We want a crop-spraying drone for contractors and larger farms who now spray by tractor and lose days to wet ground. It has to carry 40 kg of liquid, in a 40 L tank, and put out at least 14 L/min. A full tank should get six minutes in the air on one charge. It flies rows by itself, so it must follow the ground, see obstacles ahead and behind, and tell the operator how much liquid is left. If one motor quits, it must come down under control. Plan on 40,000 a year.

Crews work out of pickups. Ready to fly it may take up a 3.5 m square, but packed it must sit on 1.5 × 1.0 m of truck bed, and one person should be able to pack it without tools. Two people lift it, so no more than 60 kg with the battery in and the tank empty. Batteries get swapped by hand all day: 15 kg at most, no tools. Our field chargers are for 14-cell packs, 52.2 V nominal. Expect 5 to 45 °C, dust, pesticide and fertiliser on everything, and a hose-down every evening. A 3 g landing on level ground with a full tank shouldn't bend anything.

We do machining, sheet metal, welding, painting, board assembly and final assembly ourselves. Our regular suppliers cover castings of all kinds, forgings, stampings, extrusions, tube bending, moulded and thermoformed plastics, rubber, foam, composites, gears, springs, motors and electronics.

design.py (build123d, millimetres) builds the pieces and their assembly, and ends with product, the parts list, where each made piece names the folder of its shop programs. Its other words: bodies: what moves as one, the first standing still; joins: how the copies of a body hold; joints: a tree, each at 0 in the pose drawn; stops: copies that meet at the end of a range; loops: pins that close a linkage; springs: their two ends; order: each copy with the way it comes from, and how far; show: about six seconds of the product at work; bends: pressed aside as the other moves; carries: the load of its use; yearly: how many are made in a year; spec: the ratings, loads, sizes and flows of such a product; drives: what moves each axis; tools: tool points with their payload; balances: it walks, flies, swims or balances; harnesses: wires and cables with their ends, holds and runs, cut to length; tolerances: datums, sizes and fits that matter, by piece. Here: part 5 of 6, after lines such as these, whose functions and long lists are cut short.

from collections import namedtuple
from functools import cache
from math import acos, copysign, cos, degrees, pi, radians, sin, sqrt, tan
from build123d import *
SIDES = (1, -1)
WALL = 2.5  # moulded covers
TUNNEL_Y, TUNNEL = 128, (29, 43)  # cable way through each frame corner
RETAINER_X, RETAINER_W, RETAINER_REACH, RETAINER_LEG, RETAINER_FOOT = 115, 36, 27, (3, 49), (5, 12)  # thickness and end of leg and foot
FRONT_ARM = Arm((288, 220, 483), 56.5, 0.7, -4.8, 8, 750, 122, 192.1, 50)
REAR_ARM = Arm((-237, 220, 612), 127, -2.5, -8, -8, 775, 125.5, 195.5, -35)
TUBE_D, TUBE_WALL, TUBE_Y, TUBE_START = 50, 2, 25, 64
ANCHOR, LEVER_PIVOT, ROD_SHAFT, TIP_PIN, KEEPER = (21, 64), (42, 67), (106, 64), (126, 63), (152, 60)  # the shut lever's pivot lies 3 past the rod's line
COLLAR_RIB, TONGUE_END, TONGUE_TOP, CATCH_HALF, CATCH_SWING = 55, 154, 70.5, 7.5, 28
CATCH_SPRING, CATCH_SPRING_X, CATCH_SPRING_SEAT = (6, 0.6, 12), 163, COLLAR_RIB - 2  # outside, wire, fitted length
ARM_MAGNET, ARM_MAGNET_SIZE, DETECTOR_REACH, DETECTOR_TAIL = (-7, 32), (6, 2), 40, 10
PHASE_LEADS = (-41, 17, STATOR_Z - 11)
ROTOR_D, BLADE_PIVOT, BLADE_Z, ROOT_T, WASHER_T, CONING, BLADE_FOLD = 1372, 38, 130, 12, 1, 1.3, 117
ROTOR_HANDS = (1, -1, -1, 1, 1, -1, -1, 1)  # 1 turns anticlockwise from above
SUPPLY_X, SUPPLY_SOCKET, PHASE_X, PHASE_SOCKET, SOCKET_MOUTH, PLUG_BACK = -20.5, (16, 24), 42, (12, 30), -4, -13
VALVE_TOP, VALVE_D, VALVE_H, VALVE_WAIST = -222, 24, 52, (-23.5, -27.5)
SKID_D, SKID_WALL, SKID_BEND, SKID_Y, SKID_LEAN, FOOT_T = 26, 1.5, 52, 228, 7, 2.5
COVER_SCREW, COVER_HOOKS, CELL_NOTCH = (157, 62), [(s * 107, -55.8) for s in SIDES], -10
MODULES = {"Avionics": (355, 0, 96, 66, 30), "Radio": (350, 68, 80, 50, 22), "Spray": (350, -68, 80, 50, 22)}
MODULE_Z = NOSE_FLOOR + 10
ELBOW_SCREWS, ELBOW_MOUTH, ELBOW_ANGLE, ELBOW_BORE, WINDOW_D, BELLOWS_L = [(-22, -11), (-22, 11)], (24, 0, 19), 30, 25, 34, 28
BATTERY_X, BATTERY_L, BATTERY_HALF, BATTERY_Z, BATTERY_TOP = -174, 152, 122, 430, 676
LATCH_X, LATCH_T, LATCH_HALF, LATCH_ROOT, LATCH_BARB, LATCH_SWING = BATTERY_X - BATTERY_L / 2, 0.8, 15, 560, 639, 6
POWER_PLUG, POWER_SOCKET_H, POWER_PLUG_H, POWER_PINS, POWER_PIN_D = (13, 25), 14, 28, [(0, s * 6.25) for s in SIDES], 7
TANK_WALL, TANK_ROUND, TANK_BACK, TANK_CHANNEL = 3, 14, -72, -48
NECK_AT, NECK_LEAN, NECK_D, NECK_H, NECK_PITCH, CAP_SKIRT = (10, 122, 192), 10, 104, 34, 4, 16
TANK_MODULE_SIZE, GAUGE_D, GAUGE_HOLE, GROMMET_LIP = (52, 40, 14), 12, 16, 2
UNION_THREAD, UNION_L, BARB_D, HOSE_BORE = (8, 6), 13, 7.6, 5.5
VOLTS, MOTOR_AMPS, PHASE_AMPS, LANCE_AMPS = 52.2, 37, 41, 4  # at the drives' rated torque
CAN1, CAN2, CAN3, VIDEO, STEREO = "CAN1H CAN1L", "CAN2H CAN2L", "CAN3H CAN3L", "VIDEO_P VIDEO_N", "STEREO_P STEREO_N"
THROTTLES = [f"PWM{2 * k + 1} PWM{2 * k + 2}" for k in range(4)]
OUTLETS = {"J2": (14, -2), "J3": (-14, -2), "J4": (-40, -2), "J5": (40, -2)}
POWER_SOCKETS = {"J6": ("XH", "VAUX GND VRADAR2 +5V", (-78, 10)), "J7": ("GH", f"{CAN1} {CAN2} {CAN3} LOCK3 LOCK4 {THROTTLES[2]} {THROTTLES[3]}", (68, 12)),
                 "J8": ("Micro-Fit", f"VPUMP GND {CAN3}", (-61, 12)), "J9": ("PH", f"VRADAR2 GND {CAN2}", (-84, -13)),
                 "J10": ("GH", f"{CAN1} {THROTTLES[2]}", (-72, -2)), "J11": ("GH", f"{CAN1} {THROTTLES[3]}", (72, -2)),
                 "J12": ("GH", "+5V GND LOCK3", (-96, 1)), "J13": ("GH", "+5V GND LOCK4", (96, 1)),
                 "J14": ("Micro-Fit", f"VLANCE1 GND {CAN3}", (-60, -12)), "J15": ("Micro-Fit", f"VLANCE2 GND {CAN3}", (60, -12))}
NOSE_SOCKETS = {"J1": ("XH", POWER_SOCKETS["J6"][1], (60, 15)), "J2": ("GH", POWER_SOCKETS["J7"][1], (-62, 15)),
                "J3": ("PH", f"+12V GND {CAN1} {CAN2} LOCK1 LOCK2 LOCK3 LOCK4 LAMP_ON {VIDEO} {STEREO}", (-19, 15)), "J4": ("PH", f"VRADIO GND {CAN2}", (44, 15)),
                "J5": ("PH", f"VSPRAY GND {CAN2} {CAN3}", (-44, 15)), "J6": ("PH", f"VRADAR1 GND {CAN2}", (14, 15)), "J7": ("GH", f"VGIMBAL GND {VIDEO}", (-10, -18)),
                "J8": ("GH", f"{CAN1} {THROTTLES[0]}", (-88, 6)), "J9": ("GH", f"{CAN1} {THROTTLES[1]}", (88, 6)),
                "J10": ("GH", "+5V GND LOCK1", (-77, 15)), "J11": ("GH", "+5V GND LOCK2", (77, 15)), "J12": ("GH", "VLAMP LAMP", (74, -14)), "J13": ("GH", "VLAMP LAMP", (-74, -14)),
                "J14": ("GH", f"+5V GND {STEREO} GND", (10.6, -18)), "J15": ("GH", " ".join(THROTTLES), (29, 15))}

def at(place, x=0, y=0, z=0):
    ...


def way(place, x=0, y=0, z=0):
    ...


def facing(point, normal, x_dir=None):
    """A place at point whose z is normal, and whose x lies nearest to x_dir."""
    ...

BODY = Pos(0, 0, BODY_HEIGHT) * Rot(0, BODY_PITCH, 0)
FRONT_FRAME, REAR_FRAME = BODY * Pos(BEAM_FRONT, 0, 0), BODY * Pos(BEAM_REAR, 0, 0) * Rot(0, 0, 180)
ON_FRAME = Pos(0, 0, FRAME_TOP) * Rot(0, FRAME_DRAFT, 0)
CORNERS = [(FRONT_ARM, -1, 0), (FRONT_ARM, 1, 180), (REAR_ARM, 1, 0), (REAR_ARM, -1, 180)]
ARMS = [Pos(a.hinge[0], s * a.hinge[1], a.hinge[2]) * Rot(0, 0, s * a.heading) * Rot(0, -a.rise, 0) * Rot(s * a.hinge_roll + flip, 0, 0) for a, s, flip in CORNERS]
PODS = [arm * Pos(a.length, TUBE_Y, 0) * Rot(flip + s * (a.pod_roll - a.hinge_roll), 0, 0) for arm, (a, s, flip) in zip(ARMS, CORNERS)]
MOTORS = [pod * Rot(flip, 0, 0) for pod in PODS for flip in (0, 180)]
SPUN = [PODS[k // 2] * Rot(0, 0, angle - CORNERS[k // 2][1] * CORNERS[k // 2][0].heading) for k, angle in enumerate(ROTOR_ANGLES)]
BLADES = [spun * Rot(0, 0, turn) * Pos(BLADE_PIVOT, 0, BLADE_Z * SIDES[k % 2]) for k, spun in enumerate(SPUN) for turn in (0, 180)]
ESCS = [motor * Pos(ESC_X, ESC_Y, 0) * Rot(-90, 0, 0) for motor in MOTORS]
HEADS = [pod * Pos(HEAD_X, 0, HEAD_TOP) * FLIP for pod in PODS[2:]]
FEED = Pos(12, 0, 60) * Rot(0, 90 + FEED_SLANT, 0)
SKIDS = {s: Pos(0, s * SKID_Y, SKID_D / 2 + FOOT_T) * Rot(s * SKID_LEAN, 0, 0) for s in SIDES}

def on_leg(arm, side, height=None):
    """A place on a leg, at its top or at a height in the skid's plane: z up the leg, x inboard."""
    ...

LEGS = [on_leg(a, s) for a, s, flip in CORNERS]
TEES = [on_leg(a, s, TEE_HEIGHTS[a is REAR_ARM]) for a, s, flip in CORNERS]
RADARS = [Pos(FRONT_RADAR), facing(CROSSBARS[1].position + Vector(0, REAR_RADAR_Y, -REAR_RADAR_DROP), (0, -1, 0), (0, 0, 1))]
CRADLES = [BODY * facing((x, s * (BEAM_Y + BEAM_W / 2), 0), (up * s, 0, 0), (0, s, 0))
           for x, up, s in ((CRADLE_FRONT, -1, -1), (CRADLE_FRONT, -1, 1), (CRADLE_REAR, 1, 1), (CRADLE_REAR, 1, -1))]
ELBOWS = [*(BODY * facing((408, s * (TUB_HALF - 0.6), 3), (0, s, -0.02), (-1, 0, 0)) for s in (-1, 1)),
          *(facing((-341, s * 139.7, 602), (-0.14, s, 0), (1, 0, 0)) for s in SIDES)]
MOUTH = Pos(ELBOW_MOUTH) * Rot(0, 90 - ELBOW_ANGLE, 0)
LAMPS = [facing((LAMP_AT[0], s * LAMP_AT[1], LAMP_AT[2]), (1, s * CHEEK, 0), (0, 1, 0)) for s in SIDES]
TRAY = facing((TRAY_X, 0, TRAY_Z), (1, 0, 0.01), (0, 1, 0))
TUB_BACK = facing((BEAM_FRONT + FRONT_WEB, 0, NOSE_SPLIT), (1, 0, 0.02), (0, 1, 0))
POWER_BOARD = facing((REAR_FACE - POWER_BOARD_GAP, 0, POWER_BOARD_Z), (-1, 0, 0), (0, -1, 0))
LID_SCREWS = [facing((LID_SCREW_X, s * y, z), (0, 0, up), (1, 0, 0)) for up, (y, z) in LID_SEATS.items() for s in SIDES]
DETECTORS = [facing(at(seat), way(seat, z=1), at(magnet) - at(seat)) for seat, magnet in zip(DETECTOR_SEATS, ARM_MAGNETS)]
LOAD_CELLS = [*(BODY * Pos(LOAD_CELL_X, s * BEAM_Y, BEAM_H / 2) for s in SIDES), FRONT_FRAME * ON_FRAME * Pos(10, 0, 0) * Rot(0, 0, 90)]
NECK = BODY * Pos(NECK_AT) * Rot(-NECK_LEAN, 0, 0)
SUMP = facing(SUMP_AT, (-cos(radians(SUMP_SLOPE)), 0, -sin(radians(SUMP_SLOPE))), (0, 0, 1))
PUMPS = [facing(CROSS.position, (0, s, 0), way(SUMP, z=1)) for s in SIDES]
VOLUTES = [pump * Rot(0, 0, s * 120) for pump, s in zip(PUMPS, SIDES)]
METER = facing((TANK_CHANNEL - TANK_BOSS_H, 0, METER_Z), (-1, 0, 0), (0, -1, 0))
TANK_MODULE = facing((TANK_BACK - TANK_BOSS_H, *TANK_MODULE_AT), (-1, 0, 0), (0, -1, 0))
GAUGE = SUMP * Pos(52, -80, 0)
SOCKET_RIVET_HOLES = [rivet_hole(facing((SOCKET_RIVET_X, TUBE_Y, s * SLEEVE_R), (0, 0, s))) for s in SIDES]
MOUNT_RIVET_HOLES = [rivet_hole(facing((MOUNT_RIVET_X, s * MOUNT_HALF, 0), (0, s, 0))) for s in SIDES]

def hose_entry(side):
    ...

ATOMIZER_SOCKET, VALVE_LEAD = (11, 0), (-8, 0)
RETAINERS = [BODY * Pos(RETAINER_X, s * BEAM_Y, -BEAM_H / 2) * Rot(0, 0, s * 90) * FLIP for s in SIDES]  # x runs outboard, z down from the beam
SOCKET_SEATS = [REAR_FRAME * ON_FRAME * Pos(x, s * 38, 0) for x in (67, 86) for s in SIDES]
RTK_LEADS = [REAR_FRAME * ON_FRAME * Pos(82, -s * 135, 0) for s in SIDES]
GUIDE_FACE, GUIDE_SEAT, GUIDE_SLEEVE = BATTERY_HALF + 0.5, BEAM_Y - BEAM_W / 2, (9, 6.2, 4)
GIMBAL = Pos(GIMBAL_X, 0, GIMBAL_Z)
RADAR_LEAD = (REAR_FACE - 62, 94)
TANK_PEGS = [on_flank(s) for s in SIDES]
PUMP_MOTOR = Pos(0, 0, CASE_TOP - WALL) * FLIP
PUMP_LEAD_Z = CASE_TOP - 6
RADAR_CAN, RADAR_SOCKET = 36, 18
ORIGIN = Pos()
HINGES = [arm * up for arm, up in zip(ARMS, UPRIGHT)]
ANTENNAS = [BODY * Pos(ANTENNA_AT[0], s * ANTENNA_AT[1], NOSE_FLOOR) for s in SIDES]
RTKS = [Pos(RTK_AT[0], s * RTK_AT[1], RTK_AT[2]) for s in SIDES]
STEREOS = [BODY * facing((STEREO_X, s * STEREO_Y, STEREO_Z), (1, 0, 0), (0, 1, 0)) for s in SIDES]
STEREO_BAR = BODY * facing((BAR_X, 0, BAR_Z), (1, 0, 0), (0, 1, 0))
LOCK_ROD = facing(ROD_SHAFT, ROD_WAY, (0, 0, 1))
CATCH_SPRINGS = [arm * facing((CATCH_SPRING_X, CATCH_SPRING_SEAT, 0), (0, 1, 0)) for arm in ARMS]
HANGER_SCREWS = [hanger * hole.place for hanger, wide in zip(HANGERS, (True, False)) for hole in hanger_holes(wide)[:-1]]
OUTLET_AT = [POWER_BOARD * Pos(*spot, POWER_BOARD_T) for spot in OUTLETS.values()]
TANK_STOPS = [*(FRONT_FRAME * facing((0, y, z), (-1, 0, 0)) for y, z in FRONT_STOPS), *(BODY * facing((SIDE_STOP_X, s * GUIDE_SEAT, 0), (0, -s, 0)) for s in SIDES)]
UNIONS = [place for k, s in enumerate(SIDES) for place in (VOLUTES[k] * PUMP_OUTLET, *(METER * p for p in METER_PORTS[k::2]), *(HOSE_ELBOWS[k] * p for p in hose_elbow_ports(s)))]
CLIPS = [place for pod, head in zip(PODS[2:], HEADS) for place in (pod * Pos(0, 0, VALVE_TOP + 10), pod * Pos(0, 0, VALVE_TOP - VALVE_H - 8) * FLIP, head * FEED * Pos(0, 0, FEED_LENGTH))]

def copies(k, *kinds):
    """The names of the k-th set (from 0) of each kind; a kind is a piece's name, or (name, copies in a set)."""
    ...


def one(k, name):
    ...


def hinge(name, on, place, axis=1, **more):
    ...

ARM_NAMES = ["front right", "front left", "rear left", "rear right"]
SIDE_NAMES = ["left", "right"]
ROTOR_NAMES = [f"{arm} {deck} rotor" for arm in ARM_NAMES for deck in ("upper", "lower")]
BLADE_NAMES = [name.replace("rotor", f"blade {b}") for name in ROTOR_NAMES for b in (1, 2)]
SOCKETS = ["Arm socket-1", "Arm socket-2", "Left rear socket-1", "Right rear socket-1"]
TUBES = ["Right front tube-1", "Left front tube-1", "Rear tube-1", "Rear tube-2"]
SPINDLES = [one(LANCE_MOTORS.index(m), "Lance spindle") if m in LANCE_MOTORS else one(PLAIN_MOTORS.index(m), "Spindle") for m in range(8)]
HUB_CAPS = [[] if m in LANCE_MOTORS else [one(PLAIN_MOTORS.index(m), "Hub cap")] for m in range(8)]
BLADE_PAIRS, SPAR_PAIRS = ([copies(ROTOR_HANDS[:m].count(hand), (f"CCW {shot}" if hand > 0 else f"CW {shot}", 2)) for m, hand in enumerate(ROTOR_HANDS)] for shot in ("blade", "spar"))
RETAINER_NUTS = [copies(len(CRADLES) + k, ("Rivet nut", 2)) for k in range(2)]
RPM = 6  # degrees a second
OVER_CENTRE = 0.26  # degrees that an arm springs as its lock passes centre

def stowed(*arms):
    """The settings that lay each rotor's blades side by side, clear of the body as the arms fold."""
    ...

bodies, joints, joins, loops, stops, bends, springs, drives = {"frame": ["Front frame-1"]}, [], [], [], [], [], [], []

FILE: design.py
for k, name in enumerate(ARM_NAMES):
    arm, fold, lock, rod, catch = ARMS[k], f"{name} arm", f"{name} lock", f"{name} lock rod", f"{name} catch"
    bodies[fold] = [SOCKETS[k], TUBES[k], *SPINDLES[2 * k:2 * k + 2], *copies(
        k, "Hinge bolt", "Hinge nut", "Arm magnet", ("Friction plate", 2), "Lock collar", "Collar screw", "Collar nut", "Motor mount", ("Stator carrier", 2), ("Motor screw", 8), ("Stator", 2),
        ("Inner ring", 4), ("Bearing spacer", 2), ("Circlip", 2), "Left guard", "Right guard", ("Guard bush", 4), ("Guard screw", 4), ("Controller bracket", 2), ("Bracket screw", 2),
        ("Controller board", 2), ("Gap pad", 2), ("Controller case", 2), ("Controller lens", 2), ("Lens screw", 4), ("Controller screw", 4),
        ("Link capacitor", 4), ("Supply socket", 2), ("Phase socket", 2), ("Supply plug", 2), ("Phase plug", 2), ("Potting", 2), ("Wave washer", 2),
        ("Arm buffer", 2), "Catch spring", ("Socket rivet", 2), ("Mount rivet", 2))]
    bodies[catch] = copies(k, "Safety catch")
    bodies[lock] = copies(k, "Lock lever", ("Pivot screw", 2), "Lock tip", "Tip pin")
    bodies[rod] = copies(k, "Lock rod", "Rod nut", "Anchor pin", ("Anchor spacer", 2), "Rod shaft")
    kind, neighbour = CORNERS[k][0], 3 - k
    first = stowed(k, neighbour) | {catch: CATCH_SWING}
    if kind is REAR_ARM:  # the front arms fold first
        first |= {f"{ARM_NAMES[neighbour]} catch": CATCH_SWING, f"{ARM_NAMES[neighbour]} lock": FRONT_ARM.lever_swing}
    # Shut, the lever lies past centre on the socket's pad, and the sprung catch is a second hold. The rod stays linked while the arm folds
    joints += [hinge(fold, "frame", arm, -1, range=[-OVER_CENTRE, kind.fold], after=first, holds_by=[one(2 * k, "Friction plate"), one(k, "Knuckle")]),
               hinge(lock, fold, arm * Pos(*LEVER_PIVOT), range=[0, kind.lever_swing], after=first, holds_by=copies(k, "Lock tip", "Safety catch")),
               hinge(catch, fold, arm * Pos(*KEEPER), -1, range=[0, CATCH_SWING]),
               hinge(rod, "frame", arm * Pos(*ANCHOR))]
    loops.append({"between": [rod, lock], "at": at(arm, *ROD_SHAFT), "axis": way(arm, z=1)})
    stops += [{"joint": fold, "at": -OVER_CENTRE, "between": [SOCKETS[k], one(k, "Knuckle")]}, {"joint": lock, "at": 0, "between": [one(k, "Lock lever"), SOCKETS[k]]},
              {"joint": fold, "at": kind.fold, "between": [SOCKETS[k] if kind is FRONT_ARM else one(k, "Lock collar"), one(k, "Cradle")]},
              *({"joint": catch, "at": angle, "between": copies(k, "Safety catch", "Lock collar")} for angle in (0, CATCH_SWING))]
    bends += [[buffer, one(k, "Knuckle")] for buffer in copies(k, ("Arm buffer", 2))]
    springs.append({"copy": one(k, "Catch spring"), "from": [fold, at(CATCH_SPRINGS[k])], "to": [catch, at(CATCH_SPRINGS[k], z=CATCH_SPRING[2])]})
    joins += [*([buffer, SOCKETS[k], "glue"] for buffer in copies(k, ("Arm buffer", 2))),
              *([rivet, piece, "stake"] for rivets, outer in (("Socket rivet", SOCKETS[k]), ("Mount rivet", one(k, "Motor mount"))) for rivet in copies(k, (rivets, 2)) for piece in (TUBES[k], outer)),
              *([dowel, "Front frame-1" if kind is FRONT_ARM else "Rear frame-1", "press"] for dowel in copies(k, "Knuckle dowel", "Diamond pin"))]
    joins += [[TUBES[k], SOCKETS[k], "glue"], [TUBES[k], one(k, "Motor mount"), "glue"], [one(k, "Lock collar"), TUBES[k], "glue"], [*copies(k, "Tip pin", "Lock lever"), "press"],
              [one(k, "Arm magnet"), SOCKETS[k], "glue"], [*copies(k, "Bellows", "Cable elbow"), "snap"], [one(k, "Foot"), one(k // 2, "Skid"), "clamp"],
              *([half, one(CORNERS[k][1] < 0, "Skid"), "clamp"] for half in copies(k, "Tee cap", "Tee base")),
              *([nut, "Left beam-1" if CORNERS[k][1] > 0 else "Right beam-1", "crimp"] for nut in copies(k, ("Rivet nut", 2)))]
for m, name in enumerate(ROTOR_NAMES):
    bodies[name] = [*copies(m, "Bell", "Magnet ring", ("Outer ring", 2), "Rotor disc", ("Disc screw", 2), "Blade clamp", ("Blade bolt", 2), ("Blade washer", 4), ("Blade ring", 2)), *HUB_CAPS[m]]
    joints.append(hinge(name, f"{ARM_NAMES[m // 2]} arm", SPUN[m] * Pos(0, 0, BLADE_Z * SIDES[m % 2]), ROTOR_HANDS[m]))
    drives.append({"joint": name, "by": copies(m, "Stator", "Magnet ring"), "rated": 10, "peak": 15, "speed": 2500 * RPM})
    joins += [[SPINDLES[m], one(m, "Stator carrier"), "press"], [*copies(m, "Stator", "Stator carrier"), "glue"], [*copies(m, "Magnet ring", "Bell"), "glue"],
              [one(m, "Controller bracket"), TUBES[m // 2], "clamp"], [*copies(m, "Gap pad", "Controller case"), "glue"], *([cap, one(m, "Blade clamp"), "snap"] for cap in HUB_CAPS[m])]
    joins += [*([race, one(m, "Bell"), "press"] for race in copies(m, ("Outer ring", 2))), [*copies(m, "Controller lens", "Controller case"), "glue"],
              *([part, one(m, "Controller board"), "solder"] for part in copies(m, ("Link capacitor", 2), "Supply socket", "Phase socket")),
              *([one(m, "Potting"), part, "glue"] for part in copies(m, "Controller board", "Controller case")),
              *([*copies(m, f"{use} plug", f"{use} socket"), "press"] for use in ("Supply", "Phase"))]
    for b, (blade, spar) in enumerate(zip(BLADE_PAIRS[m], SPAR_PAIRS[m])):
        swing, bush = BLADE_NAMES[2 * m + b], one(2 * m + b, "Blade bush")
        bodies[swing] = [blade, spar, bush]
        joins += [[bush, spar, "overmould"], [spar, blade, "overmould"]]
        joints.append(hinge(swing, name, BLADES[2 * m + b], range=[-BLADE_FOLD, BLADE_FOLD], holds_by=[one(4 * m + 1 - b, "Blade washer"), blade]))
for k, side in enumerate(SIDE_NAMES):
    atomizer, pump = f"{side} atomizer", f"{side} pump"
    bodies[f"rear {side} arm"] += copies(k, "Left lance", "Right lance", ("Lance screw", 5), "Valve", "Atomizer head", ("Head screw", 4), "Motor shield", "Feed pipe",
                                         "Atomizer stator", ("Atomizer screw", 2), "Hose bush", ("Hose clip", 3))
    bodies[atomizer] = copies(k, "Atomizer rotor", "Spray disc", "Toothed disc", "Disc nut")
    bodies[pump] = copies(k, "Pump rotor", "Magnet cup", "Outer magnet", "Inner magnet", "Impeller")  # only the magnets' field ties the impeller to the cup
    joints += [hinge(atomizer, f"rear {side} arm", HEADS[k]), hinge(pump, "frame", PUMPS[k] * PUMP_MOTOR)]
    drives += [{"joint": atomizer, "by": copies(k, "Atomizer stator", "Atomizer rotor"), "rated": 0.15, "peak": 0.25, "speed": 12000 * RPM},
               {"joint": pump, "by": copies(k, "Pump stator", "Pump rotor"), "rated": 0.1, "peak": 0.15, "speed": 9000 * RPM}]
    joins += [[clip, barb, "clamp"] for clip, barb in zip(copies(k, ("Hose clip", 3)), copies(k, "Valve", "Valve", "Feed pipe"))]
    joins += [[*copies(k, "Feed pipe", "Atomizer head"), "glue"], [*copies(k, "Magnet cup", "Pump rotor"), "glue"], [*copies(k, "Outer magnet", "Magnet cup"), "glue"],
              [*copies(k, "Inner magnet", "Impeller"), "glue"], [*copies(k, "Pump pin", "Pump can"), "overmould"], [one(k, "Hose bush"), one(2 + k, "Motor mount"), "glue"],
              *([half, held, "clamp"] for half in copies(k, "Left lance", "Right lance") for held in copies(k, "Lance spindle", "Valve")), [*copies(k, "Radome", "Radar"), "glue"],
              [one(k, "Stereo camera"), "Radar deck-1", "glue"], [one(k, "Lamp"), "Front cover-1", "glue"], [one(k, "Lamp bezel"), "Front cover-1", "glue"]]
bodies |= {"camera tilt": ["Pilot camera-1"], "tank cap": ["Tank cap-1", "Cap seal-1", "Tank vent-1"], "battery": ["Battery-1"], "battery latch": ["Battery latch-1"]}
joints += [hinge("camera tilt", "frame", BODY * GIMBAL * Rot(-90, 0, 0), range=[-25, 80]),
           {**hinge("tank cap", "frame", NECK, range=[0, 360 * (NECK_H - CAP_SKIRT) / NECK_PITCH]), "type": "screw", "pitch": NECK_PITCH, "comes_out": True},
           {**hinge("battery", "frame", Pos(BATTERY_X, 0, BATTERY_Z), range=[0, 330]), "type": "slide", "comes_out": True, "holds_by": "hand", "after": {"battery latch": LATCH_SWING}},
           hinge("battery latch", "battery", facing((LATCH_X + LATCH_T / 2, 0, LATCH_ROOT), (0, 1, 0)), range=[0, LATCH_SWING], flexes="Battery latch-1")]
stops += [{"joint": "battery", "at": 0, "between": ["Battery-1", "Left guide-1"]}, {"joint": "battery latch", "at": LATCH_SWING, "between": ["Battery latch-1", "Battery-1"]}]
bends.append(["Battery latch-1", "Rear frame-1"])
drives.append({"joint": "camera tilt", "by": ["Gimbal motor-1", "Pilot camera-1"], "rated": 0.05, "peak": 0.1, "speed": 90})
joins += [*([boss, "Tank-1", "weld"] for boss in copies(0, ("Tank boss", 6), ("Tank peg", 2), "Tank outlet", "Tank neck")), *(["Tank-1", one(k, "Tank pad"), "rests"] for k in range(3)),
          *([*copies(k, "Tank pad", "Load cell"), "glue"] for k in range(3)),
          *([nut, f"{side.title()} beam-1", "crimp"] for k, side in enumerate(SIDE_NAMES) for nut in RETAINER_NUTS[k]),
          *([one(k, "Tank stop"), on, "glue"] for k, on in enumerate(copies(0, "Front frame", "Front frame", "Left beam", "Right beam"))),
          ["Gauge grommet-1", "Tank-1", "snap"], ["Level gauge-1", "Gauge grommet-1", "snap"], ["Tail bulkhead-1", "Rear frame-1", "glue"], ["Lid gasket-1", "Tail lid-1", "glue"],
          *(join for k in range(4) for join in ([one(k, "Power socket"), "Power board-1", "solder"], [*copies(k, "Power plug", "Power socket"), "press"])),
          ["Cap seal-1", "Tank cap-1", "press"], ["Tank vent-1", "Tank cap-1", "snap"], ["Battery socket-1", "Power board-1", "solder"],
          ["Radar hanger-1", "Rear crossbar-1", "clamp"], ["Dome hanger-1", "Rear crossbar-1", "clamp"]]

# Order of assembly
def put(names, frame=None, x=0, y=0, z=0):
    """A step whose pieces come from (x, y, z) in that frame."""
    names = [names] if isinstance(names, str) else names
    return {"put": names, **({"from": way(frame, x, y, z), "travel": Vector(x, y, z).length} if frame else {})}


def built(name, steps, frame, **came_from):
    return [{"group": name, "steps": steps}, put(f"@{name}", frame, **came_from)]


def motor_steps(m):
    motor, rings = MOTORS[m], [copies(2 * m + i, "Inner ring", "Outer ring") for i in (0, 1)]
    return [*built(f"stator {m + 1}", [put(one(m, "Stator carrier")), put(SPINDLES[m], motor, z=-135), put(one(m, "Stator"), motor, z=115)], motor, z=20),
            put(copies(m, ("Motor screw", 4)), motor, z=70),
            *built(f"bell {m + 1}", [put(one(m, "Bell")), put(one(m, "Magnet ring"), motor, z=-30), put(rings[0], motor, z=-30),
                                     put(one(m, "Bearing spacer"), motor, z=50), put(rings[1], motor, z=25)], motor, z=115),
            put(one(m, "Wave washer"), motor, z=60), put(one(m, "Circlip"), motor, z=60), put(one(m, "Rotor disc"), motor, z=75), put(copies(m, ("Disc screw", 2)), motor, z=20)]


def blade_steps(m):
    motor, pair = MOTORS[m], (2 * m, 2 * m + 1)
    bushed = [{"group": f"blade {b + 1}", "steps": [put(one(b, "Blade bush")), put(spar, motor, z=20), put(blade, motor, z=50)]} for b, blade, spar in zip(pair, BLADE_PAIRS[m], SPAR_PAIRS[m])]
    return bushed + [put(names, motor, z=65) for names in (copies(2 * m, ("Blade washer", 2)), *([f"@blade {b + 1}"] for b in pair), copies(2 * m + 1, ("Blade washer", 2)),
                                                           copies(m, ("Blade ring", 2)), copies(m, "Blade clamp"), copies(m, ("Blade bolt", 2)), HUB_CAPS[m]) if names]


def arm_steps(k):
    arm, pod, pair = ARMS[k], PODS[k], (2 * k, 2 * k + 1)
    bench = [put(TUBES[k]), put(one(k, "Lock collar"), arm, x=-120), put(SOCKETS[k], arm, x=-85), put(one(k, "Motor mount"), arm, x=70), put(one(k, "Arm magnet"), HINGES[k], z=10),
             *(put(rivet, frame * hole.place, z=15) for name, frame, holes in (("Socket rivet", arm, SOCKET_RIVET_HOLES), ("Mount rivet", pod, MOUNT_RIVET_HOLES))
               for rivet, hole in zip(copies(k, (name, 2)), holes)),
             *([put(one(k - 2, "Hose bush"), pod, z=-30)] if k > 1 else []),
             *(step for m in pair for step in motor_steps(m)), *(put(one(m, "Controller bracket"), MOTORS[m], z=35) for m in pair),
             *(put(one(m, "Bracket screw"), MOTORS[m], z=45) for m in pair),
             *({"put": [plate], "path": [way(arm, z=-s) * 10, way(arm, x=-1) * 50]} for plate, s in zip(copies(k, ("Friction plate", 2)), SIDES)),
             put(copies(k, ("Arm buffer", 2)), arm, x=-55),
             *built(f"lever {k + 1}", [put(one(k, "Lock lever")), put(one(k, "Rod shaft"), arm, z=35), put(one(k, "Rod nut"), arm * LOCK_ROD, y=20)], arm, y=30),
             *(put(screw, arm, z=s * 25) for screw, s in zip(copies(k, ("Pivot screw", 2)), SIDES))]
    return [put(copies(k, "Hinge spacer", ("Anchor spacer", 2)), arm, x=45), put(one(k, "Anchor pin"), HINGES[k], z=-60), *built(f"arm {k + 1}", bench, arm, x=55),
            put(one(k, "Hinge bolt"), HINGES[k], z=90), put(one(k, "Hinge nut"), HINGES[k], z=-22), put(one(k, "Lock rod"), arm * LOCK_ROD, z=170),
            {"put": [one(k, "Lock tip")], "path": [way(arm, y=-1) * 3.7, way(arm, x=1) * 14, way(arm, y=1) * 25]}, put(one(k, "Tip pin"), HINGES[k], z=30),
            {"put": [one(k, "Safety catch")], "path": [way(arm, y=1) * 0.5, way(arm, x=1) * 35]}, put(one(k, "Collar screw"), HINGES[k], z=35),
            put(one(k, "Catch spring"), arm, x=20), put(one(k, "Collar nut"), HINGES[k], z=-12)]


def pod_cover_steps(k):
    steps = []
    for m, guard in zip((2 * k, 2 * k + 1), copies(k, "Left guard", "Right guard")):
        esc = ESCS[m]
        board = [put(one(m, "Controller board")), put(copies(m, ("Link capacitor", 2), "Supply socket", "Phase socket"), esc, z=-15)]
        bench = [put(one(m, "Controller case")), put(one(m, "Controller lens"), esc, z=20), put(one(m, "Gap pad"), esc, z=-15), *built(f"controller board {m + 1}", board, esc, z=-20),
                 {"put": [one(m, "Potting")], "in_place": "poured"}, put(copies(m, "Supply plug", "Phase plug"), esc, z=-15)]
        steps += [*built(f"controller {m + 1}", bench, esc, z=25), put(copies(m, ("Lens screw", 2), ("Controller screw", 2)), esc, z=30), put(guard, MOTORS[m], y=80)]
    return steps + [put(copies(m, (name, 2)), MOTORS[m], y=50) for m in (2 * k, 2 * k + 1) for name in ("Guard bush", "Guard screw")]


def lance_steps(k):
    pod, head, screws = PODS[2 + k], HEADS[k], copies(k, ("Head screw", 4))
    bench = [put(one(k, "Atomizer head")), put(copies(k, "Atomizer stator", "Atomizer rotor"), head, z=70), put(copies(k, ("Atomizer screw", 2)), head, z=-15),
             put(one(k, "Motor shield"), head, z=55), put(screws[1], head, y=15), put(screws[3], head, y=-15), put(one(k, "Feed pipe"), head * FEED, z=35),
             put(one(3 * k + 2, "Hose clip"), head * FEED, z=12),
             *(put(name, head, z=25) for name in copies(k, "Spray disc", "Toothed disc", "Disc nut"))]
    valve = [put(one(k, "Valve")), *(put(one(i, "Hose clip"), CLIPS[i], z=12) for i in (3 * k, 3 * k + 1))]
    return [put(one(k, "Right lance"), pod, y=-40), *built(f"valve {k + 1}", valve, pod, y=40), *built(f"atomizer {k + 1}", bench, pod, y=50), put(one(k, "Left lance"), pod, y=45),
            put([*copies(k, ("Lance screw", 5)), screws[2]], pod, y=30), put(screws[0], pod, y=-15)]


def union_step(i):
    return put(one(i, "Hose union"), UNIONS[i], z=10)


def frame_steps():
    steps = [put("Front frame-1"), put(["Left beam-1", "Right beam-1"], BODY, x=-60), put("Rear frame-1", BODY, x=-60)]
    for k, (s, side) in enumerate(zip(SIDES, ("Left", "Right"))):
        steps += [put(copies(k, ("Beam screw", 8)), BODY, y=s * 20), put([one(16 + 6 * k + i, "Beam screw") for i in range(6)], BODY, y=-s * 20), put(f"{side} guide-1", BODY, y=-s * 30),
                  *(put(copies(k, (name, 2)), BODY, y=-s * 55) for name in ("Guide sleeve", "Guide screw")),
                  put(RETAINER_NUTS[k], BODY, z=-15), put(f"{side} hose elbow-1", BODY, z=-20), put(copies(k, ("Hose elbow screw", 2)), BODY, z=-15), union_step(5 * k + 3), union_step(5 * k + 4)]
    for k in range(4):
        steps += [put(one(k, "Tank stop"), TANK_STOPS[k], z=15), put(copies(k, "Knuckle dowel", "Diamond pin"), ARMS[k], x=15),
                  put(one(k, "Knuckle"), ARMS[k], x=30), put(copies(k, ("Knuckle screw", 4)), ARMS[k], x=70), put(copies(k, ("Rivet nut", 2)), CRADLES[k], x=15),
                  put(one(k, "Cradle"), CRADLES[k], x=20), put(copies(k, ("Cradle screw", 2)), CRADLES[k], x=25),
                  put(one(k, "Arm detector"), DETECTORS[k], z=15), put(one(k, "Detector screw"), DETECTORS[k], z=15)]
    screws = copies(0, ("Side cell screw", 4), ("Front cell screw", 2))
    return steps + [put(names, LOAD_CELLS[k], z=15) for k in range(3) for names in (one(k, "Load cell"), [*screws[2 * k:2 * k + 2], one(k, "Tank pad")])]


def gear_steps():
    steps = []
    for k, legs in enumerate(((1, 2), (0, 3))):
        skid, plane = one(k, "Skid"), SKIDS[SIDES[k]]
        bench = [put(skid), {"put": copies(k, ("Foot", 2)), "along": skid}, put(copies(k, ("Foot screw", 2)), plane, y=20), put(copies(k, ("Foot nut", 2)), plane, y=-10),
                 *(step for i in legs for step in (put(one(i, "Leg bracket"), LEGS[i], z=55), put(one(i, "Leg bolt"), LEGS[i], y=50), put(one(i, "Leg nut"), LEGS[i], y=-15)))]
        steps += [*built(f"skid {k + 1}", bench, plane, z=-60), *(put(copies(i, ("Leg screw", 2)), LEGS[i], z=-45) for i in legs)]
    rear = RADARS[1]
    radar = [put("Radar hanger-1"), put("Radar-2", rear, z=50), put("Radome-2", rear, z=125), put(copies(1, ("Radar screw", 2)), rear, z=-15), put("Rear crossbar-1", rear, z=110),
             put("Dome hanger-1", rear, z=140), *(put(one(i, name), place, z=z) for i, place in enumerate(HANGER_SCREWS) for name, z in (("Hanger screw", 20), ("Hanger nut", -10)))]
    outward = [1 if way(tee, y=1).X * tee.position.X > 0 else -1 for tee in TEES]
    halves = [copies(k, "Tee base", "Tee cap")[::out] for k, out in enumerate(outward)]
    steps += [put(halves[k][0], TEES[k], y=-outward[k] * 25) for k in range(4)]
    steps += [put("Front crossbar-1", TEES[1], y=outward[1] * 30), *built("rear radar", radar, TEES[2], y=outward[2] * 30)]
    for k, tee in enumerate(TEES):
        steps += [put(halves[k][1], tee, y=outward[k] * 25), put(copies(k, ("Tee screw", 2), "Crossbar screw"), tee, y=35)]
    return steps


def elbow_steps(k):
    return [*built(f"elbow {k + 1}", [put(one(k, "Cable elbow")), put(one(k, "Bellows"), ELBOWS[k] * MOUTH, z=12)], ELBOWS[k], z=20),
            put(copies(k, ("Elbow screw", 2)), ELBOWS[k], z=-12)]


def electronics_steps():
    tray = BODY * TRAY
    cameras = [put("Camera bracket-1"), put(["Gimbal motor-1", "Pilot camera-1"], BODY, z=-45), put(copies(0, ("Gimbal screw", 2)), BODY, y=-15),
               put("Stereo bar-1", BODY, x=20), put(copies(0, ("Bar screw", 2)), BODY, x=25)]
    tub = [put("Nose tub-1"), *elbow_steps(0), *elbow_steps(1), put(copies(0, ("Radio antenna", 2)), BODY, z=-20), put(copies(0, ("Antenna nut", 2)), BODY, z=75),
           put(cameras[0]["put"], BODY, z=-20), put(copies(0, ("Camera screw", 2)), BODY, z=-20), *cameras[1:]]
    power = [put("Battery socket-1"), put("Tail bulkhead-1", POWER_BOARD, z=15), put("Power board-1", POWER_BOARD, z=15), put(copies(0, ("Power socket", 4)), POWER_BOARD, z=15),
             put(copies(0, ("Board spacer", 4)), POWER_BOARD, z=-15)]
    return [*built("nose tub", tub, BODY, x=70), put(copies(0, ("Tub screw", 4)), BODY * TUB_BACK, z=14),
            put([f"{name} module-1" for name in MODULES], BODY, z=70), put(copies(0, ("Module screw", 6)), BODY, z=20),
            put("Board tray-1", tray, z=40), put(copies(0, ("Tray screw", 4)), tray, z=45), put("Cable board-1", tray, z=35), put(copies(0, ("Cable board screw", 6)), tray, z=35),
            *built("power board", power, ORIGIN, x=-40, z=30), put(copies(0, ("Socket screw", 4)), SOCKET_SEATS[0], z=60), put(copies(0, ("Power board screw", 4)), POWER_BOARD, z=25),
            *built("tail cover", [put("Tail cover-1"), *elbow_steps(2), *elbow_steps(3)], ORIGIN, x=-60), put(copies(0, ("Tail screw", 4)), ORIGIN, x=-100),
            put(copies(0, ("Power plug", 4)), POWER_BOARD, z=20)]


def closing_steps():
    radar = RADARS[0]
    deck = [put("Radar deck-1"), put("Radar-1", radar, z=50), put("Radome-1", radar, z=125), put(copies(0, ("Radar screw", 2)), radar, z=-30), put(copies(0, ("Stereo camera", 2)), BODY, x=20)]
    cover = [put("Front cover-1"), *(put(one(k, name), BODY * LAMPS[k], z=z) for k in (0, 1) for name, z in (("Lamp", -45), ("Lamp bezel", 10)))]
    steps = [put("Nose shell-1", BODY, z=40), put(copies(0, ("Shell screw", 2)), BODY, z=50), *built("radar deck", deck, BODY, z=50), put(copies(0, ("Deck screw", 4)), BODY, z=20),
             *built("front cover", cover, BODY, x=40), put(copies(0, ("Cover screw", 2)), BODY, x=20),
             *built("tail lid", [put("Tail lid-1"), put("Lid gasket-1", ORIGIN, x=10)], ORIGIN, x=-40), *(put(one(k, "Lid screw"), screw, z=25) for k, screw in enumerate(LID_SCREWS))]
    for k, side in enumerate(("Left", "Right")):
        mast = [put(f"{side} RTK deck-1"), put(one(k, "RTK antenna"), RTKS[k], z=20), put(one(k, "RTK nut"), RTKS[k], z=-50)]
        steps += [*built(f"RTK mast {k + 1}", mast, RTKS[k], z=60), put(copies(k, ("RTK deck screw", 2)), REAR_FRAME * ON_FRAME, z=55)]
    return steps


def pump_steps(k):
    pump = PUMPS[k]
    can = [put(one(k, "Pump can")), put(one(k, "Pump pin"), pump, z=-25),
           *built(f"impeller {k + 1}", [put(one(k, "Impeller")), put(one(k, "Inner magnet"), pump, z=15)], pump, z=-30), put(copies(k, "Thrust washer", "Pump gasket"), pump, z=-20)]
    bench = [put(one(k, "Pump case")), put(copies(k, "Pump stator", "Pump rotor"), pump, z=-55), put(one(k, "Pump guard"), pump, z=15), put(copies(k, ("Pump motor screw", 2)), pump, z=30),
             *built(f"magnet cup {k + 1}", [put(one(k, "Magnet cup")), put(one(k, "Outer magnet"), pump, z=-15)], pump, z=-30), *built(f"pump can {k + 1}", can, pump, z=-25),
             put(one(k, "Volute"), pump, z=-20), put(copies(k, ("Pump screw", 3)), pump, z=-30), put(one(k, "Outlet screw"), pump, z=20), union_step(5 * k),
             put(one(k, "Hand nut"), pump, z=-25), put(one(k, "O-ring"), pump, z=-20)]
    return built(f"pump {k + 1}", bench, pump, z=20)


def tank_steps():
    pumps = [put("Sump cross-1"), *pump_steps(0), *pump_steps(1)]
    bench = [put("Tank-1"), put("Tank neck-1", NECK, z=20), *(put(one(k, "Tank peg"), peg, z=20) for k, peg in enumerate(TANK_PEGS)),
             put(copies(0, ("Tank boss", 4)), METER, z=30), put([*copies(2, ("Tank boss", 2)), "Tank outlet-1", "Gauge grommet-1"], SUMP, z=30),
             put("Level gauge-1", SUMP, z=30),
             put(["Flow meter-1", "Tank module-1"], METER, z=30), put(copies(0, ("Tank screw", 4)), METER, z=35), put("Hand nut-3", SUMP, z=25), put("O-ring-3", SUMP, z=20),
             *(union_step(i) for i in (1, 2, 6, 7)), *built("pumps", pumps, SUMP, z=25), put(copies(2, ("Tank screw", 2)), SUMP, z=25), put("Strainer-1", SUMP, z=70), put("O-ring-4", SUMP, z=25), put("Strainer cap-1", SUMP, z=35)]
    retainers = [step for k, seat in enumerate(RETAINERS)
                 for step in ({"put": [one(k, "Tank retainer")], "path": [way(seat, z=1) * 1.1, way(seat, x=1) * 8, way(seat, z=1) * 55]}, put(copies(k, ("Retainer screw", 2)), seat, z=20))]
    return [*built("tank", bench, ORIGIN, z=480), *retainers, *built("cap", [put("Tank cap-1"), put("Cap seal-1", NECK, z=-25), put("Tank vent-1", NECK, z=20)], NECK, z=30)]


order = [*frame_steps(), *gear_steps(), *electronics_steps(), *(step for k in range(4) for step in arm_steps(k)), *(step for k in range(4) for step in pod_cover_steps(k)),
         *closing_steps(), *tank_steps(), *(step for m in range(8) for step in blade_steps(m)), *lance_steps(0), *lance_steps(1),
         put(["Battery-1", "Battery latch-1"], ORIGIN, z=330)]


# VBAT   52.2 V from the battery, whose switch, fuse and protection cut all drives: 215 A in loaded hover, 296 A with every rotor at its rated torque.
#        Power board J2 to J5 feed the arms, 74 A each (the front ones through the trunks); each arm's two controllers drive a motor by its phase leads.
# VLANCE 52.2 V, a 5 A fuse for each side, 4 A: power board to the atomizer, which also switches its valve, 0.33 A at 12 V.
# VPUMP  52.2 V, 5 A fuse, 3.8 A: left trunk to the tank module, which drives both pumps and reads flow meter and level gauge.
# VAUX   52.2 V, 3 A fuse, 1.4 A: left trunk to the cable board, which makes the three rails below.
# +12V   2.2 A, inside the nose only: flight controller, and radio and spray module behind a fuse each.
# +12VB  3.2 A: gimbal, lamps, front radar and rear radar behind a fuse each, and the 5 V regulator.
# +5V    0.2 A: four arm detectors and the lower stereo camera. The upper cameras hang on the flight controller, the load cells on the spray module.
# CAN1 joins the flight controller to the eight speed controllers and nothing else; each has a throttle line of its own as well.
# CAN2 joins it to radars, radio, battery and spray module; CAN3 joins the spray module to tank module and atomizers.
# The cameras' pictures go from the flight controller to the radio on two pairs of their own.
CUT_LENGTHS = {
    **{f"{arm} {deck} phases": [90] for arm in ARM_NAMES for deck in ("upper", "lower")},
    **{f"front {side} arm": [85, 70, 695, 122, 122] for side in SIDE_NAMES}, **{f"rear {side} arm": [90, 85, 710, 122, 122, 75, 545] for side in SIDE_NAMES},
    "left trunk": [200, 95, 65, 71, 65, 105, 150, 125, 130, 74, 200, 90, 260, 120, 78, 416, 90], "right trunk": [200, 105, 65, 71, 65, 105, 150, 125, 130, 74, 205, 255, 100, 496],
    **{f"{side} {name}": lengths for side in SIDE_NAMES for name, lengths in (
        ("pump hose", [78]), ("meter hose", [192]), ("arm hose", [1198]), ("feed hose", [71]), ("valve", [170]), ("front detector", [225]), ("lamp", [110]), ("upper camera", [180]))},
    "left pump": [130, 62, 56], "right pump": [130, 90, 165], "left aerial": [105], "right aerial": [240], "radio module": [205], "spray module": [205],
    "flight controller": [150], "throttles": [145], "front radar": [110], "gimbal": [90], "lower cameras": [155], "rear radar": [150, 145, 225], "flow meter": [85, 70], "level gauge": [80, 185, 65],
    "front cell": [115], "video link": [90],
}
COLOURS = ["red", "black", "yellow", "green", "white", "blue", "orange", "grey", "brown", "violet", "pink", "turquoise"]
harnesses = []


def through(frame, *points, side=1):
    return [at(frame, x, side * y, z) for x, y, z in points]


def end(on, by, frame, point, out, row=None, **more):
    return {"on": on, "by": by, "at": at(frame, *point), "out": way(frame, *out), **({"row": way(frame, *row)} if row else {}), **more}


def hold(frame, point, along, **more):
    return {"at": at(frame, *point), "along": way(frame, *along), **more}


def plug(board, reference, **more):
    return {"board": f"{board} board-1", "ref": reference, "keyed": "labelled, and too short for any like socket", **more}


def sealed(k, use, by, frame, point, out, amps, mm2, **more):
    return end(one(k, f"{use} socket"), by, frame, point, out, ABEAM, drawn=one(k, f"{use} plug"), amps=amps, mm2=mm2, keyed="labelled", **more)


def outlet(reference, **more):
    k = list(OUTLETS).index(reference)
    return sealed(k, "Power", "Deutsch 2", OUTLET_AT[k], (0, 0, POWER_PLUG_H), UP, 120, 16, **more)


def union(i):
    return end(one(i, "Hose union"), "fitting", UNIONS[i], (0, 0, UNION_L), UP)


def clipped(i, on):
    return end(on, "fitting", CLIPS[i], (0, 0, 0), UP)


def wires(nets, start, finish, size, amps, first=1, last=1):
    return [[net, f"{start}.{first + i}", f"{finish}.{last + i}", f"{size} {COLOURS[(first - 1 + i) % 8]}", amps] for i, net in enumerate(nets.split())]


def cable(nets, start, finish, mm2, d, amps=0.05, loaded=2, pins=range(1, 13), last=1):
    cores = [[net, str(pins[i]), str(last + i), COLOURS[i], amps if i < loaded else 0.05] for i, net in enumerate(nets.split())]
    return {"kind": f"{len(cores)}x{mm2} {'twisted pair ' * (len(cores) % 2 == 0)}cable", "d": d, "from": start, "to": finish, "cores": cores}


def ready_made(kind, d, start="a", finish="b"):
    return {"kind": kind, "d": d, "from": start, "to": finish}


def harness(name, after, ends, runs, holds=None, **conductors):
    """Each run is (start, points on its way, finish), and its cover if it has one."""
    runs = [{"via": [start, length, *points, finish], **dict(*more)} for (start, points, finish, *more), length in zip(runs, CUT_LENGTHS[name])]
    harnesses.append({"name": name, "after": after, "ends": ends, "holds": holds or {}, "runs": runs, **conductors})


def lead(name, after, a, points, b, conductors):
    """An unbranched harness, with one cable or a list of wires; holds may stand among the points."""
    holds, runs = {}, [["a", [], "b"]]
    for point in points:
        if isinstance(point, dict):
            runs[-1][2] = label = f"tape {len(runs)}"
            holds[label] = point
            runs.append([label, [], "b"])
        else:
            runs[-1][1].append(point)
    harness(name, after, {"a": a, "b": b}, runs, holds, **({"cables": [conductors]} if isinstance(conductors, dict) else {"wires": conductors}))


UP, DOWN, AHEAD, ASTERN, ABEAM = (0, 0, 1), (0, 0, -1), (1, 0, 0), (-1, 0, 0), (0, 1, 0)
POWER, BRIDGE, CAMERA, PHASES = "VBAT GND", "EXC+ EXC- SIG+ SIG-", "VCAM GND D+ D-", "U V W"
ARM_WIRE, MOTOR_WIRE = "AWG6 silicone", "AWG10 silicone"
HOSE, COAX = ("white reinforced silicone hose 9.5x6.4", 9.5), ("coax RG178", 1.8)
INLINE = (424, 111, 37)
BRAID, IN_BEAM = {"cover": "braid"}, {"cover": "braid", "dressed": True}
BOARDS_IN = "Power plug-4"


def port(module, by, x, y):
    """A socket in the top of one of the nose's modules."""
    return end(f"{module} module-1", by, BODY, (x, y, MODULE_Z + MODULES[module][4]), UP, ABEAM, keyed="labelled")


def inline(side, out, **more):
    x, y, z = INLINE
    return {"on": "Nose tub-1", "by": "bullet", "amps": 150, "mm2": 16, "pitch": 11, "at": at(BODY, x, side * y, z), "out": way(BODY, *out), "row": ABEAM, "keyed": "one on each side", **more}


def trunk(k):
    s, side = SIDES[k], SIDE_NAMES[k]
    feed, rear, nose, lock = (("J3", "J6", "J1", "J12"), ("J2", "J7", "J2", "J13"))[k]
    beside, across = [(378, 116, 18), (384, 96, 28)], [(385, 112, 14), (406 + 6 * k, 70, 14), (406 + 6 * k, -10, 20), (388, -44, 30)]
    ends = {"outlet": outlet(feed), "rear": plug("Power", rear), "lock": plug("Power", lock), "nose": plug("Cable", nose),
            "arm": inline(s, ASTERN, mates=f"front {side} arm.power", fitted_in_place=True),
            "detector": end(one(2 + k, "Arm detector"), "lead", DETECTORS[2 + k], (-DETECTOR_TAIL, 0, 2.5), (-1, s * 0.6, 0)),
            "antenna": end(one(k, "RTK antenna"), "U.FL", RTKS[k], (0, 0, -11), DOWN, exit=(0, -s, 0)), "receiver": port("Radio", "SMA", 380, 68 + s * 15),
            "cell": end(one(k, "Load cell"), "lead", LOAD_CELLS[k], (8, -s * 9, 3.5), (1, -s, 0)), "scale": port("Spray", "JST GH 4", 380, s * 15 - 68)}
    holds = {"tail": hold(BODY, (-318, s * TUNNEL_Y, -4), AHEAD), "bay": hold(BODY, (-250, s * 132, 0), AHEAD), "front": hold(BODY, (226, s * 141, 0), (1, -s * 0.35, 0)),
             "tub": hold(BODY, (350, s * 126, 6), AHEAD), "tape": hold(BODY, (RETAINER_X, s * (GUIDE_SEAT - 1.6), 22), AHEAD, by="tape", on=f"{side.title()} beam-1")}
    runs = [("outlet", through(ORIGIN, (-372, 26, 612), (-384, 66, 622), (-360, 112, 624), side=s), "tail"),
            ("rear", through(ORIGIN, (-338, 84, 619), (-340, 114, 622), side=s), "tail"), ("lock", through(ORIGIN, (-328, 102, 612), (-330, 120, 619), side=s), "tail"),
            ("tail", [], "bay"), ("detector", through(BODY, (-232, 142, 30), (-228, 135, 12), side=s), "bay"),
            ("antenna", [at(RTK_LEADS[k], z=2), *through(BODY, (-284, 133, 12), side=s)], "bay"),
            ("cell", through(BODY, (0, 155, 31), side=s), "tape"), ("tape", through(BODY, (170, 151, 18), side=s), "front"),
            ("front", through(BODY, (270, 129, 2), side=s), "tub", BRAID), ("tub", [], "arm"),
            ("tub", through(BODY, (380, 104, 24), (415, 74, 50), (450, 60, 50), (468, 60, 33), side=s), "nose"),
            ("tub", through(BODY, *(beside, across)[k], side=s), "receiver"), ("tub", through(BODY, *(across, beside)[k], side=s), "scale")]
    beam = through(BODY, (-192, 141, 0), (-122, 160, 0), (-73, 171, 0), (123, 171, 0), (170, 161, 0), side=s)
    cables = [cable(POWER_SOCKETS[rear][1], "rear", "nose", *((0.25, 4, 1.4, 3), (0.08, 4.8))[k]), cable(POWER_SOCKETS[lock][1], "lock", "detector", 0.08, 2.4),
              cable(BRIDGE, "cell", "scale", 0.08, 2.6), ready_made(*COAX, "antenna", "receiver")]
    if k:
        runs.append(("bay", beam, "front", IN_BEAM))
    else:
        ends |= {"pumps": plug("Power", "J8"), "tank": end("Tank module-1", "M8 4", TANK_MODULE, (-26, 12, 7), ASTERN, exit=ASTERN, after="@tank")}
        holds["guide"] = hold(BODY, (-176, 143, 0), (1, 0.2, 0))
        runs += [("pumps", through(ORIGIN, (-346, 72, 620), (-350, 110, 624)), "tail"), ("bay", [], "guide", BRAID), ("guide", beam[1:], "front", IN_BEAM), ("guide", [], "tank")]
        cables.append(cable(POWER_SOCKETS["J8"][1], "pumps", "tank", 0.5, 5, 3.8))
    harness(f"{side} trunk", BOARDS_IN, ends, runs, holds, wires=wires(POWER, "outlet", "arm", ARM_WIRE, 2 * MOTOR_AMPS), cables=cables)


def arm_harness(k):
    (kind, s, flip), name, pod, elbow = CORNERS[k], ARM_NAMES[k], PODS[k], ELBOWS[k]
    if kind is FRONT_ARM:
        ends = {"power": inline(s, AHEAD, mates=f"{SIDE_NAMES[s < 0]} trunk.arm", fitted_in_place=True), "bus": plug("Cable", f"J{8 + k}")}
        fork, power, bus = hold(BODY, (440, s * 126, -2), (-1, s * 0.3, 0)), through(BODY, (470, 118, 19), side=s), through(BODY, (462, 98, 6), (460, 118, 4), side=s)
    else:
        ends = {"power": outlet(f"J{2 + k}", fitted_in_place=True), "bus": plug("Power", f"J{8 + k}")}
        fork, power, bus = hold(ORIGIN, (-362, s * 106, 602), (0.5, s, 0)), through(ORIGIN, (-366, 62, 603), side=s), through(ORIGIN, (-352, 70, 597), side=s)
    ends["splice"] = hold(pod, (-250, 0, -4), AHEAD, by="splice", body=f"{name} arm")
    hinge_way = [at(elbow, 3, 0, 2), *through(elbow * MOUTH, (0, 0, 0), (0, 0, BELLOWS_L + 5)), *through(ARMS[k], (6, 56, 0), (22, 30, 0), (62, TUBE_Y, 0))]
    waves, pitch = (6, 65) if kind is FRONT_ARM else (7, 57)
    slack = through(ARMS[k], *((120 + pitch * i, TUBE_Y + 14 * SIDES[i % 2], 0) for i in range(waves)))
    runs = [("power", power, "fork"), ("bus", bus, "fork"), ("fork", hinge_way + slack, "splice", BRAID)]
    leads, cables = wires(POWER, "power", "splice", ARM_WIRE, 2 * MOTOR_AMPS), [cable(f"{CAN1} {THROTTLES[k]}", "bus", "splice", 0.14, 3.2, last=3)]
    for m, deck in zip((2 * k, 2 * k + 1), ("upper", "lower")):
        ends[deck] = sealed(m, "Supply", "Deutsch 6", ESCS[m], (SUPPLY_X, 0, PLUG_BACK), DOWN, 60, 6)
        runs.append(("splice", through(MOTORS[m], (-178, 8, 0), (-155, 14, 0)), deck))
        leads += wires(POWER, "splice", deck, MOTOR_WIRE, MOTOR_AMPS)
        cables.append(cable(f"{CAN1} PWM{m + 1} GND", "splice", deck, 0.14, 3.2, pins=(3, 4, 5 + m % 2, 2), last=3))
        lead(f"{name} {deck} phases", one(k, "Collar nut"), sealed(m, "Phase", "MR60", ESCS[m], (PHASE_X + PHASE_SOCKET[0] / 2, 0, PLUG_BACK + 4), DOWN, 60, 6, exit=way(ESCS[m], x=1)),
             through(MOTORS[m], (-62, 31, 3), (-47, 25, 26)), end(one(m, "Stator"), "lead", MOTORS[m], PHASE_LEADS, DOWN, (0.4, 1, 0), pitch=5.5),
             wires(PHASES, "a", "b", MOTOR_WIRE, PHASE_AMPS))
    if kind is REAR_ARM:
        reference = f"J{12 + k}"
        ends |= {"lance": plug("Power", reference), "atomizer": end(one(k - 2, "Atomizer stator"), "M8 4", HEADS[k - 2], (*ATOMIZER_SOCKET, WALL), DOWN)}
        runs += [("lance", through(ORIGIN, (-352, 70, 592), side=s), "fork"),
                 ("splice", through(pod, (-190, 0, -16), (-80, 0, -14), (-24, 0, -14), (-6, 0, -40), (-5.5, 0, -172), (-19, 0, -204), (-26, 0, -232), (-52, 0, -266)), "atomizer")]
        cables.append(cable(POWER_SOCKETS[reference][1], "lance", "atomizer", 0.5, 5, LANCE_AMPS))
    harness(f"{name} arm", one(k, "Collar nut"), ends, runs, {"fork": fork}, wires=leads, cables=cables)


def spray_lines(k):
    s, side, pod, arm = SIDES[k], SIDE_NAMES[k], PODS[2 + k], ARMS[2 + k]
    valve, first = one(k, "Valve"), 5 * k
    lead(f"{side} pump hose", "Strainer cap-1", union(first), [], union(first + 1), ready_made(*HOSE))
    lead(f"{side} meter hose", BOARDS_IN, union(first + 2) | {"after": "@tank"}, through(ORIGIN, (-79, 30, 498), (-80, 85, 518), side=s), union(first + 3), ready_made(*HOSE))
    lead(f"{side} arm hose", one(2 + k, "Collar nut"), union(first + 4),
         [*through(ORIGIN, (-190, 185, 522), side=s), *through(arm * hose_entry(s).place, (0, 0, 12), (0, 0, -20)), at(arm, 100, TUBE_Y, s * 6),
          *through(pod, (-560, 0, 16), (-250, 0, 16), (-50, 0, 16), (-10, 0, 2), (3, 0, -35), (3, 0, -165))],
         clipped(3 * k, valve), ready_made(*HOSE))
    lead(f"{side} feed hose", one(5 * k, "Lance screw"), clipped(3 * k + 1, valve), [], clipped(3 * k + 2, one(k, "Feed pipe")), ready_made(*HOSE))
    lead(f"{side} valve", f"@atomizer {k + 1}", end(one(k, "Atomizer stator"), "lead", HEADS[k], (*VALVE_LEAD, WALL), DOWN),
         through(pod, (-70, 0, -296), (-60, 5, -258), (-30, 8, -205), (-18, 6, -190)), end(valve, "M5 2", pod, (-9, 0, VALVE_TOP), UP, fitted_in_place=True), wires("VALVE+ VALVE-", "a", "b", "AWG26 PTFE", 0.33))
    pump_way = [(-66, s * 118, 325), taped(s * 108, 395, UP), *([taped(106, 455, UP)] if s > 0 else [taped(-72, 464, ABEAM), (-82, 0, 468), (-86, 52, 484)])]
    lead(f"{side} pump", "Strainer cap-1", end(one(k, "Pump stator"), "lead", VOLUTES[k], (17.5, 0, PUMP_LEAD_Z), AHEAD), pump_way,
         tank_port(-s * 18, "M8 3"), cable(PHASES, "a", "b", 0.22, 4, 1.9, 3))


def taped(y, z, along):
    return hold(ORIGIN, (TANK_BACK - 2.2, y, z), along, by="tape", on="Tank-1")


def tank_port(x, by):
    return end("Tank module-1", by, TANK_MODULE, (x, -TANK_MODULE_SIZE[1] / 2, 8), (0, -1, 0), AHEAD, keyed="labelled", fitted_in_place=True)


def nose_lead(name, reference, points, far_end, mm2, d, amps=0.05):
    lead(name, BOARDS_IN, plug("Cable", reference), through(BODY, *points), far_end, cable(NOSE_SOCKETS[reference][1], "a", "b", mm2, d, amps))


def over_tray(reference):
    y = NOSE_SOCKETS[reference][2][0]
    return [(466, y, 33), (448, y, 50)]


def radar_plug(k, leaves):
    return end(one(k, "Radar"), "M8 4", RADARS[k], (RADAR_SOCKET, 0, -RADAR_CAN - 4), DOWN, exit=leaves)


for k in range(4):
    arm_harness(k)

for k, (s, side) in enumerate(zip(SIDES, SIDE_NAMES)):
    trunk(k)
    spray_lines(k)
    module, lock = ("Radio", "Spray")[k], f"J{11 - k}"
    nose_lead(f"{module.lower()} module", f"J{4 + k}", [*over_tray(f"J{4 + k}"), (390, s * 50, 44), (345, s * 64, 24)], port(module, f"JST PH {4 + 2 * k}", 338, s * 68), 0.14, 3.2 + 0.6 * k, 0.7)
    nose_lead(f"{side} front detector", lock, [*over_tray(lock), (395, s * 100, 66), (340, s * 130, 48)],
              end(one(1 - k, "Arm detector"), "lead", DETECTORS[1 - k], (-DETECTOR_TAIL, 0, 2.5), (-1, -s, 0.4)), 0.08, 2.4)
    lead(f"{side} lamp", BOARDS_IN, plug("Cable", f"J{12 + k}"), through(BODY, (470, 76, -2), (478, 88, 25), side=s),
         end(one(k, "Lamp"), "JST GH 2", BODY * LAMPS[k], (-s * 14, -12.5, -10), (0, -1, 0), AHEAD), wires(NOSE_SOCKETS["J12"][1], "a", "b", "AWG26 PTFE", 0.33))
    lead(f"{side} upper camera", BOARDS_IN, end(one(k, "Stereo camera"), "lead", STEREOS[k], (0, -2, -8), (0, -1, -1)),
         through(BODY, (424, 60, 82), (385, 46, 54), (350, 24, 26), side=s), port("Avionics", "JST GH 4", 345, s * 20), cable(CAMERA, "a", "b", 0.08, 2.6, 0.15))
    aerial_way = [(402, 104, 2), (378, 92, 24)] if s > 0 else [(412, -96, -4), (420, 0, 2), (398, 38, 16), (372, 48, 24)]
    lead(f"{side} aerial", BOARDS_IN, end(one(k, "Radio antenna"), "lead", ANTENNAS[k], (0, 0, 10), UP), through(BODY, *aerial_way), port("Radio", "SMA", 362, 68 + s * 15), ready_made(*COAX))
lead("flight controller", BOARDS_IN, plug("Cable", "J3"), through(BODY, *over_tray("J3"), (398, -18, 34)), port("Avionics", "JST PH 15", 388, -14),
     wires(NOSE_SOCKETS["J3"][1], "a", "b", "AWG24 PTFE", 1.25)[:2] + wires(NOSE_SOCKETS["J3"][1], "a", "b", "AWG26 PTFE", 0.05)[2:])
nose_lead("throttles", "J15", [*over_tray("J15"), (410, 24, 40)], port("Avionics", "JST GH 8", 394, 18), 0.08, 4)
lead("video link", BOARDS_IN, port("Avionics", "JST GH 4", 320, 20), through(BODY, (320, 44, 30)), port("Radio", "JST GH 4", 320, 68),
     cable("TX_P>RX_P TX_N>RX_N RX_P>TX_P RX_N>TX_N", "a", "b", 0.08, 2.6))
lead("front cell", BOARDS_IN, end("Load cell-3", "lead", LOAD_CELLS[2], (CELL_NOTCH, -9, 3.5), (0, -1, 0)), through(BODY, (294, CELL_NOTCH, 36), (314, -36, 36)),
     port("Spray", "JST GH 4", 320, -68), cable(BRIDGE, "a", "b", 0.08, 2.6))
nose_lead("front radar", "J6", over_tray("J6"), radar_plug(0, AHEAD), 0.14, 3.2, 1)
nose_lead("gimbal", "J7", [(453, -4, -30), (450, -3, -46), (447, -22, -64)], end("Gimbal motor-1", "lead", BODY * GIMBAL, (0, -29, 16), UP), 0.08, 2.6, 0.33)
nose_lead("lower cameras", "J14", [(453, 10, -30), (449, 12, -48), (444, 36, -61)], end("Stereo bar-1", "lead", STEREO_BAR, (54, 0, 0), DOWN), 0.08, 2.6, 0.15)
harness("rear radar", BOARDS_IN, {"a": radar_plug(1, (1, 0, 1)), "b": plug("Power", "J9")},
        [("a", through(ORIGIN, (-366, 160, 235)), "low"), ("low", [], "high", {"cover": "conduit 7"}), ("high", through(ORIGIN, (-328, 128, 496), (*RADAR_LEAD, 535), (*RADAR_LEAD, 565), (-338, 86, 591)), "b")],
        {tie: hold(on_leg(REAR_ARM, 1, height), (SKID_D / 2 + 5.2, 0, 0), UP, tie="Skid-1") for tie, height in (("low", 300), ("high", 430))},
        cables=[cable(POWER_SOCKETS["J9"][1], "a", "b", 0.22, 4.2, 1)])
lead("flow meter", "Strainer cap-1", end("Flow meter-1", "lead", METER, (-23, 15, 20), (-1, 0.3, 0.3)), [taped(90, 450, UP)], tank_port(-6, "M5 4"),
     cable("VFLOW GND FLOW1 FLOW2", "a", "b", 0.14, 3.2, 0.1))
lead("level gauge", "Strainer cap-1", end("Level gauge-1", "lead", GAUGE, (9, 0, 6), AHEAD), [taped(-80, 400, UP), (-77, -55, 450), (-81, 0, 456), taped(62, 460, (0, 1, 0.6))], tank_port(6, "M5 3"),
     cable("VLEVEL GND LEVEL", "a", "b", 0.14, 3))
